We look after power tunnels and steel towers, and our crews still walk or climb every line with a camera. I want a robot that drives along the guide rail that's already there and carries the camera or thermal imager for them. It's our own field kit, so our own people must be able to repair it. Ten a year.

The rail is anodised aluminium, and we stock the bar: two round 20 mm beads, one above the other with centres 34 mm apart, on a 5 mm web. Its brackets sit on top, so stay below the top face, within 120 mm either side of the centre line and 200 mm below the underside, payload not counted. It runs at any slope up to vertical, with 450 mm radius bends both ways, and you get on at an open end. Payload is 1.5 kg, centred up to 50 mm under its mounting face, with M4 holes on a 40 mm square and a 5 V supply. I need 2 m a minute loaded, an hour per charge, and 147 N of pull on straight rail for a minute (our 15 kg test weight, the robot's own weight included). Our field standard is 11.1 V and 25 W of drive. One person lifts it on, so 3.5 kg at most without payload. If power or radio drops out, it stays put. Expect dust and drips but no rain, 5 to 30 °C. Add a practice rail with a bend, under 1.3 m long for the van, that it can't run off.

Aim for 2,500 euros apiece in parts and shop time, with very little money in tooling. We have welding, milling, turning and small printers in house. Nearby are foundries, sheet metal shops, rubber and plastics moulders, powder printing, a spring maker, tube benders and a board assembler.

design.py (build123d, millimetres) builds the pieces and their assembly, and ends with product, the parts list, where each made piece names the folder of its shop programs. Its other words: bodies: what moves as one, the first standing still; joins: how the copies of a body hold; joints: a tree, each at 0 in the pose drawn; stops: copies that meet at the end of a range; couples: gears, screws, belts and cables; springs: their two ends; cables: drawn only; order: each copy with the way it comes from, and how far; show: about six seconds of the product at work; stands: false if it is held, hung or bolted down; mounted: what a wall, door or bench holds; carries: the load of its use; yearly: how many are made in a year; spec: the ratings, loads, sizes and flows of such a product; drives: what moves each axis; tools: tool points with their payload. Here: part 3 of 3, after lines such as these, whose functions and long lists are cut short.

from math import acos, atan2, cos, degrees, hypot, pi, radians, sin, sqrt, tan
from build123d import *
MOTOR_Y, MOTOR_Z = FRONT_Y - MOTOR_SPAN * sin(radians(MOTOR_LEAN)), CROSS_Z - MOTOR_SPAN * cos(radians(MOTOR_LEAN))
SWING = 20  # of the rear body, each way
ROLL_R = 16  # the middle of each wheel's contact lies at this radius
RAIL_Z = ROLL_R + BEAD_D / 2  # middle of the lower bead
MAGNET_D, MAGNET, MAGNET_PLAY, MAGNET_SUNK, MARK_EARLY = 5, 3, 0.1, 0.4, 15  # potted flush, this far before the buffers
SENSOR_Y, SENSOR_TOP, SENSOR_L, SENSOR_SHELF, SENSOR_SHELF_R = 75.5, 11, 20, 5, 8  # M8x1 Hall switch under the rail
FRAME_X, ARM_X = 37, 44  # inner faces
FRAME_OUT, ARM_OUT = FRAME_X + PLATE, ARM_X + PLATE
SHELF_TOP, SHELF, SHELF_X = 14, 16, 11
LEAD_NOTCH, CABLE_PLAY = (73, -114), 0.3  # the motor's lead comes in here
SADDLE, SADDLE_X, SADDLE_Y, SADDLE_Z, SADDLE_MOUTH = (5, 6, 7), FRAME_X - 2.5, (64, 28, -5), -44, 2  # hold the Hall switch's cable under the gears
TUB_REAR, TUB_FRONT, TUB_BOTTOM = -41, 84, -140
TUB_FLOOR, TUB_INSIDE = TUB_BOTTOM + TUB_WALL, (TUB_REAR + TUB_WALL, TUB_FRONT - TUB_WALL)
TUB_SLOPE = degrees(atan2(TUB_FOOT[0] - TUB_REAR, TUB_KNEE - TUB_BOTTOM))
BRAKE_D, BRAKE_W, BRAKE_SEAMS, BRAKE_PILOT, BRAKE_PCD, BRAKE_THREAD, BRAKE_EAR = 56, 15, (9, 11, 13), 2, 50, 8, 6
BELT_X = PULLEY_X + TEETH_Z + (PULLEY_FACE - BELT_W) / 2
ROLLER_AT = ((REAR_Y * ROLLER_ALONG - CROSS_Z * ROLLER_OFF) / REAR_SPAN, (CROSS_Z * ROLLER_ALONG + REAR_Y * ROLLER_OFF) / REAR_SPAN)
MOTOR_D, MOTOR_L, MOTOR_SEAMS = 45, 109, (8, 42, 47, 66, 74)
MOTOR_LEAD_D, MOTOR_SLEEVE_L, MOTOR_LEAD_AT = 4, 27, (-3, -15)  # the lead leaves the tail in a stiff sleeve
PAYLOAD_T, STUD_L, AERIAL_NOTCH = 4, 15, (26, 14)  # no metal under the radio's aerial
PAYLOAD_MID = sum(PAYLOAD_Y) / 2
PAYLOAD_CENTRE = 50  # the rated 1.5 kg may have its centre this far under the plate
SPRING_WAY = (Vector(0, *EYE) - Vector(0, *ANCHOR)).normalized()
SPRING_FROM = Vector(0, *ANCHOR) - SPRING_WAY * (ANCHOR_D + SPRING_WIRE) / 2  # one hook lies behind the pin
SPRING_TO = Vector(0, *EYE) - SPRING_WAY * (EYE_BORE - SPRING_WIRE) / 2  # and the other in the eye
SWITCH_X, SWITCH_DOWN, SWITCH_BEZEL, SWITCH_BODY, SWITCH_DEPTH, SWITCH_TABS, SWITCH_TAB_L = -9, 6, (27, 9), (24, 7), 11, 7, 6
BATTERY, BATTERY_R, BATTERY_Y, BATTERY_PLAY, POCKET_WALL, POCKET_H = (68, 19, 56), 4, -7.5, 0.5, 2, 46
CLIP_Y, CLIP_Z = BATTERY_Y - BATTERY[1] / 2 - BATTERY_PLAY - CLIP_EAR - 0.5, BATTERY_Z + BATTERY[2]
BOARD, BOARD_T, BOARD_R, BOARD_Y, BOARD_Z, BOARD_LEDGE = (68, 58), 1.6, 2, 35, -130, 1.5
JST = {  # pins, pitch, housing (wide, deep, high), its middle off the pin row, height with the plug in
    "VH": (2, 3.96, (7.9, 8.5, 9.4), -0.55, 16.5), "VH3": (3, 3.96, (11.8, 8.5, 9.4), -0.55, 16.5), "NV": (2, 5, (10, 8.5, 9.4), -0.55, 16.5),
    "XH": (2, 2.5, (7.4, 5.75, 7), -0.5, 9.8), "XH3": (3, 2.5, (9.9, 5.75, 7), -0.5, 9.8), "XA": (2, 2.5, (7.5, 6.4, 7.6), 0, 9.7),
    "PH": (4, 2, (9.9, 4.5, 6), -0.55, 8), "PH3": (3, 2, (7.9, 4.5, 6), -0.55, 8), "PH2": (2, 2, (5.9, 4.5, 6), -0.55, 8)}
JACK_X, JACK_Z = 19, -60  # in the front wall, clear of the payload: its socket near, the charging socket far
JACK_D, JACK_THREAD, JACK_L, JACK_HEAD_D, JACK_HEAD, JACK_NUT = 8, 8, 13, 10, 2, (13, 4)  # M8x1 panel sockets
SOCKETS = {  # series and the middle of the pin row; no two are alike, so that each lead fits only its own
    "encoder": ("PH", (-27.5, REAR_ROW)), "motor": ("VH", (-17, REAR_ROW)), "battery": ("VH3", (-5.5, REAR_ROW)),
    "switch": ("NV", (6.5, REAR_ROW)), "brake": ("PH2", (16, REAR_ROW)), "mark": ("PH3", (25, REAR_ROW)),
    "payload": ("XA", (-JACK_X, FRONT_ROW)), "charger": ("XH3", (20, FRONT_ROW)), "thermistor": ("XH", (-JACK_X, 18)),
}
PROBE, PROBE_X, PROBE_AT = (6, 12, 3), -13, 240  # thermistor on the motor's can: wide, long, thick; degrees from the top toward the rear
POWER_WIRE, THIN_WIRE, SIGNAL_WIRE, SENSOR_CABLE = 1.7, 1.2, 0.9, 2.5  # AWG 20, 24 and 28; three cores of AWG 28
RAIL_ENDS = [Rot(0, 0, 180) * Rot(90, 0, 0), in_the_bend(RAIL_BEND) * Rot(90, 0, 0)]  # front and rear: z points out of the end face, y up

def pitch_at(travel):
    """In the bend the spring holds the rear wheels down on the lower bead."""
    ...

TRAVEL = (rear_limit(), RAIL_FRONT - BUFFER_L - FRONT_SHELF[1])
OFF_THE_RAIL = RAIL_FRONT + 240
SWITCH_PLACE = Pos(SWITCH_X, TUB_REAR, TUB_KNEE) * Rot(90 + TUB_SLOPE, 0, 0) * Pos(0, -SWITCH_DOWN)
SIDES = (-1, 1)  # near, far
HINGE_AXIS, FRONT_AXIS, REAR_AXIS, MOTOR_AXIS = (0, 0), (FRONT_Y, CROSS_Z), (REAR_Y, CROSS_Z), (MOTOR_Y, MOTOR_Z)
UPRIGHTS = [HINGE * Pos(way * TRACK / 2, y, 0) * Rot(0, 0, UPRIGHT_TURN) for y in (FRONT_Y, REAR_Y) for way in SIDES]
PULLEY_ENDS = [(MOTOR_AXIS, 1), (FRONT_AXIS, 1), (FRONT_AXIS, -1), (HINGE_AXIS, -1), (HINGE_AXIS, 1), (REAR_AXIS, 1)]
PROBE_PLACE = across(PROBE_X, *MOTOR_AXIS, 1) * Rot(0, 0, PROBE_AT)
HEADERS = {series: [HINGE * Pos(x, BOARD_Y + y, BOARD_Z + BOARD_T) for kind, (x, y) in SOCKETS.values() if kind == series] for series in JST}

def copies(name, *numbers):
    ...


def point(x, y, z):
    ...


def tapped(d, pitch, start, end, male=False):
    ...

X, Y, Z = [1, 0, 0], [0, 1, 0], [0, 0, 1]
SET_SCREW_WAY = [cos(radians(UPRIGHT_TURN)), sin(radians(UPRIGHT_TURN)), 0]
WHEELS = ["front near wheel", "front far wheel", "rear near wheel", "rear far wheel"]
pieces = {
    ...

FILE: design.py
    "Payload socket": {"bought": "M8 panel socket, 3 pins, 3 A", "material": "brass", "finish": "nickel", "grams": 5,
                       "threads": [tapped(JACK_D, 1, (0, 0, 0), (0, 0, -JACK_THREAD), male=True)]},
    "Socket nut": {"bought": "ISO4035 M8x1"},
    # Wheel screws, end screws and set screws are set with medium thread locker
    "Wheel screw": {"bought": "ISO7380 M4x12"},
    "Hub set screw": {"bought": "ISO4026 M4x5"},
    "Gear set screw": {"bought": "ISO4026 M4x4"},
    "End screw": {"bought": "ISO7380 M3x8"},
    "Roller screw": {"bought": "ISO7380 M4x35"},
    "Roller nut": {"bought": "ISO10511 M4"},
    "Lock nut": {"bought": "ISO4035 M5", "finish": "blackened steel"},
    "Eye washer": {"bought": "ISO7089 M5", "finish": "blackened steel"},
    "Plate screw": {"bought": "ISO7380 M5x16"},
    "Brake screw": {"bought": "ISO10642 M3x12"},
    "Payload stud": {"bought": "STUD M4x15"},
    "Washer": {"bought": "ISO7089 M4"},
    "Motor screw": {"bought": "ISO7380 M4x10"},
    "Floor screw": {"bought": "ISO10642 M4x12"},
    "Tie screw": {"bought": "ISO4762 M4x80"},
    "Rear tie screw": {"bought": "ISO4762 M4x70"},
    "Cover screw": {"bought": "ISO7380 M3x16"},
    "Guard screw": {"bought": "ISO7380 M4x40"},
    "Rear guard screw": {"bought": "ISO7380 M4x35"},
    "Under screw": {"bought": "ISO10642 M3x12"},
    "Front screw": {"bought": "ISO7380 M3x8"},
    "Small screw": {"bought": "ISO7380 M3x6"},
    "M3 insert": {"bought": "INSERT M3x5"},
    "M4 insert": {"bought": "INSERT M4x6"},
    "Long insert": {"bought": "INSERT M4x8"},
    "Spring pin": {"bought": "grooved pin ISO 8740 5x30", "material": "stainless steel", "finish": "stainless steel", "grams": 4.5},
}


SOCKET_COPIES, PLUG_COPIES = ([f"{series} {part}-{n}" for series in JST for n, _ in enumerate(HEADERS[series], 1)] for part in ("socket", "plug"))


def wheel_copies(n):
    turning = ["Wheel hub", "Tread", "Top disc", "Wheel screw", "Hub set screw", "Upright shaft", "Bearing spacer", "Mitre gear", "Gear set screw", "Shim"]
    return [f"{name}-{n}" for name in turning] + copies("Wheel bearing inner ring", 2 * n - 1, 2 * n)


def pulley_copies(*numbers):
    return [c for n in numbers for c in (f"Pulley-{n}", f"Key-{n}", f"End washer-{n}", f"End screw-{n}")]


bodies = {
    "rail": ["Rail-1", *copies("End plate", 1, 2), *copies("Plate screw", 1, 2, 3, 4), *copies("Buffer", 1, 2, 3, 4), *copies("Magnet", 1, 2)],
    "front body": ["Near frame-1", "Far frame-1", "Tub-1", "Motor case-1", "Motor plate-1", "Motor belt-1", "Front belt-1", "Spring pin-1", "Spring-1", "Payload plate-1", "Battery-1",
                   "Battery clip-1", "Board-1", "Main switch-1", "Charging socket-1", "Payload socket-1", *copies("Socket nut", 1, 2, 3, 4), *copies("Bearing sleeve", 1, 2),
                   *copies("Wheel bearing outer ring", 1, 2, 3, 4), "Brake stator-1", *copies("Brake screw", 1, 2, 3), "Hall switch-1", *copies("Payload stud", 1, 2, 3, 4),
                   *copies("Shaft bearing outer ring", 1, 2, 5, 6), *copies("Motor screw", *range(1, 8)), *copies("Washer", *range(3, 8)), *copies("M4 insert", *range(1, 8)),
                   *copies("Long insert", 5, 6), *copies("Tie screw", 1, 2), "Foam pad-1",
                   "Motor guard-1", "Front guard-1", *copies("Guard screw", 1, 2, 3, 4),
                   *copies("M3 insert", *range(1, 15)), *copies("Under screw", 1, 2, 3, 4), *copies("Front screw", 1, 2, 3, 4), *copies("Small screw", 1, 2),
                   "Board cover-1", *copies("Cover screw", 1, 2, 3, 4), "Motor thermistor-1", *SOCKET_COPIES, *PLUG_COPIES],
    "rear body": ["Near arm-1", "Far arm-1", "Rear floor-1", "Rear belt-1", "Roller axle-1", "Roller screw-1", "Roller nut-1", "Eye bolt-1", "Eye washer-1", *copies("Washer", 1, 2, 8, 9),
                  *copies("Bearing sleeve", 3, 4), *copies("Wheel bearing outer ring", 5, 6, 7, 8), *copies("Shaft bearing outer ring", 3, 4, 7, 8),
                  *copies("Lock nut", 1, 2), *copies("Long insert", 1, 2, 3, 4, 7, 8), *copies("Floor screw", 1, 2, 3, 4), *copies("Rear tie screw", 1, 2),
                  "Rear guard-1", *copies("Rear guard screw", 1, 2), *copies("M4 insert", 8, 9)],
    "motor shaft": ["Motor output-1", *pulley_copies(1)],
    "front shaft": ["Front shaft-1", "Gear spacer-1", *pulley_copies(2, 3), *copies("Mitre gear", 5, 6), *copies("Gear set screw", 5, 6), *copies("Shim", 5, 6),
                    *copies("Front spacer", 1, 2), *copies("Pulley spacer", 1, 2), *copies("Shaft bearing inner ring", 1, 5)],
    "grooved wheel": ["Hinge shaft-1", "Centre hub-1", "Centre tyre-1", "Brake hub-1", *copies("Key", 7, 8), *pulley_copies(4, 5), "Bearing spacer-5", *copies("Hinge spacer", 1, 2),
                      *copies("Thin shim", 1, 2, 3), *copies("Shaft bearing inner ring", 2, 3, 6, 7)],
    "rear shaft": ["Rear shaft-1", "Gear spacer-2", "End washer-7", "End screw-7", *pulley_copies(6), *copies("Mitre gear", 7, 8), *copies("Gear set screw", 7, 8), *copies("Shim", 7, 8),
                   *copies("Rear spacer", 1, 2), "Thin shim-4", *copies("Shaft bearing inner ring", 4, 8)],
    **{name: wheel_copies(n) for n, name in enumerate(WHEELS, 1)},
    "roller": ["Roller-1"],
}

SIDE_FRAMES = ["Near frame-1", "Far frame-1", "Near arm-1", "Far arm-1"]
FLANGED_SEATS = zip(["Near frame-1"] * 2 + ["Near arm-1"] * 2 + ["Far frame-1"] * 2 + ["Far arm-1"] * 2, ["Front shaft-1", "Hinge shaft-1", "Hinge shaft-1", "Rear shaft-1"] * 2)
joins = [
    *[[f"Tread-{n}", f"Wheel hub-{n}", "overmould"] for n in (1, 2, 3, 4)],
    ["Centre tyre-1", "Centre hub-1", "overmould"],
    *[[f"Bearing sleeve-{n}", frame, "press"] for n, frame in enumerate(SIDE_FRAMES, 1)],
    *[[f"Wheel bearing outer ring-{n}", f"Bearing sleeve-{(n + 1) // 2}", "press"] for n in range(1, 9)],
    *[[f"Wheel bearing inner ring-{n}", f"Upright shaft-{(n + 1) // 2}", "press"] for n in range(1, 9)],
    *[join for n, (frame, shaft) in enumerate(FLANGED_SEATS, 1)
      for join in ([f"Shaft bearing outer ring-{n}", frame, "press"], [f"Shaft bearing inner ring-{n}", shaft, "press"])],
    *[[stud, "Payload plate-1", "press"] for stud in copies("Payload stud", 1, 2, 3, 4)],
    *[[magnet, "Rail-1", "glue"] for magnet in copies("Magnet", 1, 2)],
    *[[f"M3 insert-{n}", host, "press"] for n, host in enumerate((["Near frame-1"] * 2 + ["Far frame-1"] * 2) * 2 + ["Tub-1"] * 6, 1)],
    *[[insert, "Far frame-1", "press"] for insert in copies("M4 insert", *range(1, 6))],
    *[[insert, "Near frame-1", "press"] for insert in copies("M4 insert", 6, 7)],
    *[[insert, "Far arm-1", "press"] for insert in copies("M4 insert", 8, 9)],
    *[[insert, "Near frame-1", "press"] for insert in copies("Long insert", 5, 6)],
    *[[insert, "Near arm-1", "press"] for insert in copies("Long insert", 7, 8)],
    *[[insert, "Rear floor-1", "press"] for insert in copies("Long insert", 1, 2, 3, 4)],
    ["Spring pin-1", "Tub-1", "press"],
    ["Main switch-1", "Tub-1", "snap"], ["Foam pad-1", "Tub-1", "glue"],
    ["Motor thermistor-1", "Motor case-1", "glue"],  # heat-conducting epoxy
    *[join for socket, plug in zip(SOCKET_COPIES, PLUG_COPIES) for join in ([socket, "Board-1", "solder"], [plug, socket, "press"])],
]


def hinge(name, carrier, moves, at, axis):
    return {"name": name, "type": "hinge", "on": carrier, "moves": moves, "at": point(*at), "axis": axis}


joints = [
    # From buffer to buffer. The front body stays on the straight; over the last 160 the rear wheels run into the bend
    {"name": "travel", "type": "slide", "on": "rail", "moves": "front body", "at": point(0, 0, RAIL_Z), "axis": Y, "range": list(TRAVEL)},
    # Passive and never locked: it works on the rail in every bend, where the spring turns the rear body until its wheels bear (15 degrees in a bend of 450).
    {**hinge("pitch", "front body", "rear body", (0, *HINGE_AXIS), X), "range": [-SWING, SWING], "after": {"motor": round(degrees(OFF_THE_RAIL / ROLL_R))}},
    hinge("motor", "front body", "motor shaft", (FRAME_OUT, *MOTOR_AXIS), X),
    hinge("front shaft", "front body", "front shaft", (0, *FRONT_AXIS), X),
    hinge("grooved wheel", "front body", "grooved wheel", (0, *HINGE_AXIS), X),
    hinge("rear shaft", "rear body", "rear shaft", (0, *REAR_AXIS), X),
    *[hinge(name, "front body" if n < 2 else "rear body", name, (u.position.X, u.position.Y, SHELF_TOP), Z) for n, (name, u) in enumerate(zip(WHEELS, UPRIGHTS))],
    hinge("roller", "rear body", "roller", (BELT_X, *ROLLER_AT), X),
]

couples = [
    {"follows": "front shaft", "drive": "motor", "between": ["Pulley-2", "Pulley-1"], "belt": "Motor belt-1"},
    {"follows": "grooved wheel", "drive": "front shaft", "between": ["Pulley-4", "Pulley-3"], "belt": "Front belt-1"},
    {"follows": "rear shaft", "drive": "grooved wheel", "between": ["Pulley-6", "Pulley-5"], "belt": "Rear belt-1"},
    *[{"follows": name, "drive": "front shaft" if n < 3 else "rear shaft", "ratio": SIDES[(n - 1) % 2], "between": copies("Mitre gear", n, n + 4)} for n, name in enumerate(WHEELS, 1)],
    {"follows": "travel", "drive": "front far wheel", "ratio": radians(ROLL_R), "between": ["Rail-1", "Tread-2"], "friction": True, "planet": True},
]


def put(names, way=None, travel=None, **more):
    return {"put": names.split(", ") if isinstance(names, str) else names, **({"from": list(way), "travel": travel} if way else {}), **more}


def back(way):
    return [-v for v in way]


def rings(kind, n):
    return [f"{kind} bearing outer ring-{n}", f"{kind} bearing inner ring-{n}"]


def wheel_steps(n):
    """A side wheel with its shaft and bearings, into the frame's shelf."""
    return [
        {"group": f"sleeve {n}", "steps": [put(f"Bearing sleeve-{n}"), put(rings("Wheel", 2 * n - 1), back(Z), 15), put(f"Bearing spacer-{n}", Z, 20), put(rings("Wheel", 2 * n), Z, 10)]},
        put(f"@sleeve {n}", back(Z), 45),
        {"group": f"upright {n}", "steps": [put(f"Upright shaft-{n}"), put(f"Shim-{n}", back(Z), 20), put(f"Mitre gear-{n}", back(Z), 20), put(f"Gear set screw-{n}", SET_SCREW_WAY, 10)]},
        put(f"@upright {n}", back(Z), 70),
        {"group": f"wheel {n}", "steps": [put(f"Wheel hub-{n}"), put(f"Tread-{n}", in_place="poured")]},
        put(f"@wheel {n}", Z, 35), put(f"Top disc-{n}", Z, 10), put(f"Wheel screw-{n}", Z, 20), put(f"Hub set screw-{n}", SET_SCREW_WAY, 10),
    ]


def cross_shaft(name, n):
    """The gears stay loose until the frames are closed and the spacers have set them."""
    near, far = 2 * n + 3, 2 * n + 4
    return {"group": f"{name.lower()} shaft", "steps": [
        put(f"{name} shaft-1"), put(f"Gear spacer-{n}", X, 80), put(f"Shim-{near}", back(X), 80), put(f"Shim-{far}", X, 80),
        put(f"Mitre gear-{near}", back(X), 80), put(f"Mitre gear-{far}", X, 80), put(f"{name} spacer-1", back(X), 60), put(f"{name} spacer-2", X, 60)]}


def belt_steps(belt, first, second, way):
    """Two pulleys go on their keys together, with the belt round them."""
    return [
        *[put(f"Key-{n}", back(Z) if PULLEY_ENDS[n - 1][0] == FRONT_AXIS else Z, 4) for n in (first, second)],
        {"group": belt, "steps": [put(f"Pulley-{first}"), put(f"Pulley-{second}", way, 30), put(f"{belt}-1", in_place="wound")]},
        put(f"@{belt}", way, 30), put(copies("End washer", first, second), way, 10), put(copies("End screw", first, second), way, 15),
    ]


def frame_group(name, n, way):
    first = 1 if way[0] < 0 else 5
    return {"group": name.lower(), "steps": [
        put(f"{name}-1"), put(copies("M3 insert", 2 * n - 1, 2 * n), back(Z), 10), put(copies("M3 insert", 2 * n + 3, 2 * n + 4), Y, 10),
        put(copies("M4 insert", *range(1, 6)) if n == 2 else copies("Long insert", 5, 6) + copies("M4 insert", 6, 7), way, 20),
        put(rings("Shaft", first), way, 10), put(rings("Shaft", first + 1), back(way), 10), *wheel_steps(n)]}


def arm_group(name, n, way):
    first, inserts = (3, [put(copies("Long insert", 7, 8), X, 10)]) if way[0] < 0 else (7, [put(copies("M4 insert", 8, 9), X, 10)])
    return {"group": name.lower(), "steps": [put(f"{name}-1"), *inserts, put(rings("Shaft", first), way, 10), put(rings("Shaft", first + 1), way, 10), *wheel_steps(n)]}


SWITCH_OUT = [0, -cos(radians(TUB_SLOPE)), -sin(radians(TUB_SLOPE))]
robot_steps = [
    frame_group("Far frame", 2, X), put("@far frame"),
    {"group": "Hall switch", "steps": [put("Hall switch-1"), put("Socket nut-3", back(Z), 15)]}, put("@Hall switch", back(Z), 25), put("Socket nut-4", Z, 15),
    cross_shaft("Front", 1), put("@front shaft", back(X), 70),
    {"group": "grooved wheel", "steps": [put("Centre hub-1"), put("Centre tyre-1", in_place="poured")]},

    {"group": "hinge shaft", "steps": [put("Hinge shaft-1"), put("Key-7", Z, 4), put("@grooved wheel", X, 100), put("Bearing spacer-5", back(X), 70),
                                       put("Key-8", Z, 4), put("Brake stator-1, Brake hub-1", X, 60), put("Thin shim-1", X, 45)]},
    put("@hinge shaft", back(X), 70), put(copies("Brake screw", 1, 2, 3), X, 15),
    frame_group("Near frame", 1, back(X)), put("@near frame", back(X), 70), put(copies("Washer", 6, 7), X, 10), put(copies("Tie screw", 1, 2), X, 90),
    put(copies("Gear set screw", 5, 6), back(Z), 10),
    put("Hinge spacer-1", back(X), 35), put("Hinge spacer-2", X, 35),
    arm_group("Far arm", 4, X), put("@far arm", X, 70),
    cross_shaft("Rear", 2), put("@rear shaft", back(X), 70),
    {"group": "rear floor", "steps": [put("Rear floor-1"), put(copies("Long insert", 1, 2), back(X), 10), put(copies("Long insert", 3, 4), X, 10),
                                      {"group": "adjuster", "steps": [put("Eye bolt-1"), put("Lock nut-1", SPRING_WAY, 20)]}, put("@adjuster", back(SPRING_WAY), 60),
                                      put("Eye washer-1", SPRING_WAY, 10), put("Lock nut-2", SPRING_WAY, 10)]},
    put("@rear floor", path=[[-5, 0, 0], [0, 0, -25]]), put(copies("Floor screw", 3, 4), X, 20),
    arm_group("Near arm", 3, back(X)), put("@near arm", back(X), 70), put(copies("Floor screw", 1, 2), back(X), 20),
    put(copies("Washer", 8, 9), X, 10), put(copies("Rear tie screw", 1, 2), X, 80),
    put("End washer-7", back(X), 10), put("End screw-7", back(X), 15), put(copies("Gear set screw", 7, 8), Z, 10),
    {"group": "motor", "steps": [put("Motor case-1, Motor output-1"), put("Motor plate-1", X, 30), put(copies("Motor screw", 1, 2, 3, 4), X, 15)]},
    put("@motor", X, 150), put(copies("Washer", 3, 4, 5), X, 10), put(copies("Motor screw", 5, 6, 7), X, 15),
    put("Motor thermistor-1", Plane(PROBE_PLACE).x_dir, 20),
    put("Pulley spacer-1, Thin shim-2", back(X), 30), put("Pulley spacer-2, Thin shim-3, Thin shim-4", X, 30),
    *belt_steps("Motor belt", 1, 2, X), *belt_steps("Front belt", 3, 4, back(X)), *belt_steps("Rear belt", 5, 6, X),
    put("Roller axle-1", X, 30), put("Roller-1", X, 25), put("Washer-1", X, 10), put("Roller screw-1", X, 40), put("Washer-2", back(X), 12), put("Roller nut-1", back(X), 12),
    put("Motor guard-1", X, 50), put(copies("Guard screw", 1, 2), X, 50), put("Front guard-1", back(X), 50), put(copies("Guard screw", 3, 4), back(X), 50),
    put("Rear guard-1", X, 50), put(copies("Rear guard screw", 1, 2), X, 50),
    {"group": "tub", "steps": [
        put("Tub-1"), put(copies("M3 insert", *range(9, 15)), Z, 10), put("Spring pin-1", X, 70), put("Payload socket-1, Charging socket-1", Y, 20),
        put(copies("Socket nut", 1, 2), back(Y), 20), put("Main switch-1", SWITCH_OUT, 25), put("Foam pad-1", Z, 130), put("Battery-1", Z, 130),
        put("Battery clip-1", Z, 70), put(copies("Small screw", 1, 2), Z, 10),
        {"group": "board", "steps": [put("Board-1"), put(SOCKET_COPIES, Z, 10)]}, put("@board", Z, 120),
        put("Board cover-1", Z, 120), put(copies("Cover screw", 1, 2, 3, 4), Z, 20),
        # All plugs go in from above while the open tub stands 130 under the frames; the leads have the slack for that
        put(PLUG_COPIES, Z, 20)]},
    put("@tub", back(Z), 130), put(copies("Front screw", 1, 2, 3, 4), Y, 15),
    {"group": "payload plate", "steps": [put("Payload plate-1"), put(copies("Payload stud", 1, 2, 3, 4), Z, 20)]},
    put("@payload plate", back(Z), 10), put(copies("Under screw", 1, 2, 3, 4), back(Z), 20),
    put("Spring-1", back(Z), 40),
]


def end_stop(n):
    out = list(Plane(RAIL_ENDS[n - 1]).z_dir)
    return [{"group": f"end stop {n}", "steps": [put(f"End plate-{n}"), put(copies("Buffer", 2 * n - 1, 2 * n), back(out), 10)]},
            put(f"@end stop {n}", out, 30), put(copies("Plate screw", 2 * n - 1, 2 * n), out, 20)]


# The robot is fed on at the front end, which is then closed
order = [put("Rail-1"), put(copies("Magnet", 1, 2), back(Z), 10), *end_stop(2), {"group": "robot", "steps": robot_steps}, put("@robot", Y, OFF_THE_RAIL), *end_stop(1)]

# ---- Wiring
WIRE_BEND = 3  # bend radius in diameters
OVER_Z, FRONT_RUN_Y = CLIP_Z + 8, TUB_INSIDE[1] - 5  # over the battery; down the front wall
STOW_X, STOW_Y, STOW_Z = (21.5, 6), (-27.5, -24, -22), -124  # the slack of the Hall switch's cable and the brake's wires hangs behind the battery
LEAD_X, LEAD_Y, LEAD_Z = -25, 17.5, (-116.5, -91, -104)  # the motor's lead runs between the motor and the board's cover, and its slack lies behind the motor
PROBE_LOOP_X, PROBE_LOOP_Y, PROBE_LOOP_Z = 8, 74, (-66, -114.5)  # the slack of the thermistor's wires stands in front of the motor
LEAD_END = Vector(10, LEAD_Y, LEAD_Z[1])
PAIR = ("red plastic", "black plastic")


def cable(d, finish, *points):
    """Straight runs between the points, with a bend at each."""
    way = [Vector(p) for p in points]
    runs = [(b - a).normalized() for a, b in zip(way, way[1:])]
    through = [(way[0], runs[0])]
    for knee, into, out in zip(way[1:], runs, runs[1:]):
        half, r = radians(into.get_angle(out)) / 2, WIRE_BEND * d
        crown = knee + (out - into).normalized() * r * (1 / cos(half) - 1)
        through += [(knee - into * r * tan(half), into), (crown, (into + out).normalized()), (knee + out * r * tan(half), out)]
    through.append((way[-1], runs[-1]))
    return {"d": d, "finish": finish, "through": [["front body", point(*at), list(heading)] for at, heading in through]}


def pin_at(socket, pin):
    series, (x, y) = SOCKETS[socket]
    pins, pitch, _, _, mated = JST[series]
    return Vector(x + (pin - (pins - 1) / 2) * pitch, BOARD_Y + y, BOARD_Z + BOARD_T + mated)


def wire(d, finish, socket, pin, *points):
    """From its terminal round the knees, and down into its pin of a plug."""
    end = pin_at(socket, pin)
    return cable(d, finish, *points, (end.X, end.Y, Vector(points[-1]).Z), end)


def battery_wire(n):
    x, y = pin_at("battery", n).X, BATTERY_Y + BATTERY[1] / 2 - BATTERY_R
    d, finish = ((POWER_WIRE, PAIR[0]), (POWER_WIRE, PAIR[1]), (THIN_WIRE, "white plastic"))[n]
    return wire(d, finish, "battery", n, (x, y, CLIP_Z), (x, y, OVER_Z - 2))


def switch_wire(n):
    tab = (SWITCH_PLACE * Pos(SIDES[n] * SWITCH_TABS / 2, 0, 1 - SWITCH_DEPTH - SWITCH_TAB_L)).position
    return wire(POWER_WIRE, PAIR[0], "switch", n, tab, (tab.X, tab.Y, OVER_Z + 1))


def jack_wire(socket, n):
    end, y = pin_at(socket, n), TUB_FRONT - JACK_L
    return wire(THIN_WIRE, PAIR[n], socket, n, (end.X, y, JACK_Z - 2), (end.X, y, JACK_Z - 10), (end.X, FRONT_RUN_Y, JACK_Z - 20), (end.X, FRONT_RUN_Y, end.Z + 5))


def stowed(y, top):
    down, up = STOW_X
    return [(down, y, top), (down, y, STOW_Z), (up, y, STOW_Z), (up, y, OVER_Z + 4)]


def brake_wire(n):
    out = Vector(0, -1, -1).normalized()
    start = Vector(FRAME_X - BRAKE_W / 2 + 2 * n, 0, 0) + out * BRAKE_D / 2
    knee = start + out * (STOW_Y[1 + n] - start.Y) / out.Y
    return wire(THIN_WIRE, "blue plastic", "brake", n, start, knee, (knee.X, knee.Y, SADDLE_Z + 8), *stowed(knee.Y, SADDLE_Z - 8))


def sensor_cable():
    return wire(SENSOR_CABLE, "black plastic", "mark", 1, (0, SENSOR_Y, SENSOR_TOP - SENSOR_L), (0, SENSOR_Y, SADDLE_Z), (SADDLE_X, SENSOR_Y, SADDLE_Z),
                (SADDLE_X, SADDLE_Y[-1] - 8, SADDLE_Z), *stowed(STOW_Y[0], SADDLE_Z))


def motor_lead():
    x, y, z = FRAME_OUT - MOTOR_L - MOTOR_SLEEVE_L, MOTOR_Y - MOTOR_LEAD_AT[1], MOTOR_Z + MOTOR_LEAD_AT[0]
    turn = x - WIRE_BEND * MOTOR_LEAD_D - 1
    return cable(MOTOR_LEAD_D, "black plastic", (x, y, z), (turn, y, z), (turn, *LEAD_NOTCH), (LEAD_X, *LEAD_NOTCH),
                 (LEAD_X, MOTOR_Y + MOTOR_D / 4, LEAD_Z[0]), (LEAD_X, LEAD_Y, LEAD_Z[0]), (LEAD_X, LEAD_Y, LEAD_Z[1]), LEAD_END)


def thermistor_wire(n):
    """The two wires leave the probe one over the other, and run side by side."""
    start, apart, end = (PROBE_PLACE * Pos((MOTOR_D + PROBE[2]) / 2, -SIDES[n], PROBE[1] / 2)).position, SIDES[n] * THIN_WIRE, pin_at("thermistor", n)
    x, y, (top, low) = PROBE_LOOP_X, PROBE_LOOP_Y + apart, PROBE_LOOP_Z
    return wire(SIGNAL_WIRE, "white plastic", "thermistor", n, start, (x, start.Y, start.Z), (x, y, start.Z), (x, y, top), (-x, y, top), (-x, y, low - apart / 2), (-x, end.Y, low - apart / 2))


def motor_core(d, finish, socket, pin, turn):
    """From the end of the lead's sheath back to its plug."""
    x = LEAD_END.X + turn
    return wire(d, finish, socket, pin, LEAD_END, (x, LEAD_Y, LEAD_Z[1]), (x, LEAD_Y, LEAD_Z[2]), (pin_at(socket, pin).X + 12, LEAD_Y, LEAD_Z[2]))


# Rails. BAT: 11.1 V from the 3S pack (10 A protection board) at J1, fused at 5 A by F1. VM: BAT behind the main switch, 4.9 A at most.
#   Charging: a 19 V adapter at the charging socket, two AWG 24 wires to J6, fuse F2, diode D2, and the charger U5 (12.6 V, 1 A),
#   which works only from 0 to 40 C at the pack's thermistor (white wire, J1.3). The socket is dead without the adapter.
#   U5 has the blocking diode D7 to itself, so the pack feeds nothing back through it when the robot is switched off.
#   +5V: U1, 1 A, from VM through D6 or from the adapter through D2, for the Hall switch and, by two AWG 24 wires from J7, the payload's socket.
#   +3V3: U2, 0.4 A, for the radio controller U3 and the encoder.
# Motor: H-bridge U4, which chops at 3.3 A and shorts the motor while it has no signal; two power cores of the motor's lead to J3.
#   A vertical climb with payload takes 1 A and warms the motor by 25 K. The thermistor on its can (two AWG 28 wires to J10, an input of U3) ends the run
#   at 60 C, or if it reads open or shorted. The can lags the winding, so U3 also sums the square of U4's current signal, less that of 1.2 A,
#   and stops at 400 A2s: after 135 s at 3 N m (2.1 A), or 42 s at 3.3 A.
# Encoder: two inputs of U3; four AWG 28 cores of the same lead to J5.
# Brake: Q1 and Q2 with flyback diode D1, 1.3 A for 0.2 s and then pulsed to 0.4 A; two AWG 24 wires to J4. The gates are held low through every reset.
# Hall switch: one input of U3; a three-core cable to J9. A magnet ends the travel in that direction and sets the encoder's count.
# Stop: the main switch at J2 cuts VM, so the motor stops and the brake falls in; so it does when the radio link is lost.
# Plugs, by series and pins, no two alike: J1 VH 3, J2 NV 2, J3 VH 2, J4 PH 2, J5 PH 4, J6 XH 3 (the third is empty), J7 XA 2, J9 PH 3, J10 XH 2.
cables = [
    *[battery_wire(n) for n in (0, 1, 2)],
    *[route(n) for route in (switch_wire, brake_wire, thermistor_wire) for n in (0, 1)],
    *[jack_wire(socket, n) for socket in ("charger", "payload") for n in (0, 1)],
    sensor_cable(), motor_lead(),
    *[motor_core(POWER_WIRE, PAIR[n], "motor", n, 7 + 2 * n) for n in (0, 1)],
    *[motor_core(SIGNAL_WIRE, f"{colour} plastic", "encoder", n, 11 + n) for n, colour in enumerate(("red", "black", "yellow", "green"))],
]


def run_to(travel, seconds):
    return {"move": {"motor": round(degrees(travel / ROLL_R)), "pitch": round(pitch_at(travel), 1)}, "seconds": seconds, "steady": True}


IN_THE_BEND = [TRAVEL[0] + MARK_EARLY + 30 * n for n in range(5, -1, -1)]
show = [run_to(TRAVEL[1] - MARK_EARLY, 1.1), run_to(IN_THE_BEND[0], 2.2), *[run_to(at, 0.2) for at in (*IN_THE_BEND[1:], *IN_THE_BEND[-2::-1])], run_to(0, 1.1)]

product = {
    "name": "Five-wheel rail-climbing inspection robot",
    "yearly": 10,
    "pieces": pieces,
    "bodies": bodies,
    "joins": joins,
    "joints": joints,
    "couples": couples,
    "stops": [{"joint": "travel", "at": TRAVEL[0], "between": ["Far arm-1", "Buffer-4"]}, {"joint": "travel", "at": TRAVEL[1], "between": ["Far frame-1", "Buffer-1"]},
              *[{"joint": "pitch", "at": way * SWING, "between": ["Far arm-1", "Far frame-1"]} for way in SIDES]],
    "springs": [{"copy": "Spring-1", "from": ["front body", point(*SPRING_FROM)], "to": ["rear body", point(*SPRING_TO)]}],
    "drives": [{"joint": "motor", "by": ["Motor case-1", "Motor output-1"], "rated": 3, "peak": 4.5, "speed": 180, "brake": True}],
    "tools": [{"on": "Payload plate-1", "at": point(0, PAYLOAD_MID, TUB_BOTTOM - PAYLOAD_T - PAYLOAD_CENTRE), "payload_kg": 1.5}],
    "order": order,
    "cables": cables,
    "show": show,
    "carries": [{"on": ["Payload plate-1"], "newtons": 15}],
    "stands": False,
    "mounted": ["Rail-1"],  # the site's brackets are screwed to the top of the upper bead
    "spec": {
        "grams": 5020,
        "volts": 11.1, "watts": 25, "run_hours": 1,
        "work": [{"drive": "motor", "by": "motor", "out": "travel", "travel": 100, "newtons": 147, "rated": 3000}],
        # With payload in a vertical concave bend
        "loads": [*[{"on": f"Tread-{n}", "newtons": 260, "way": [way, 0, 1]} for n, way in enumerate(SIDES, 1)], {"on": "Centre tyre-1", "newtons": 435, "way": back(Z)}],
    },
}
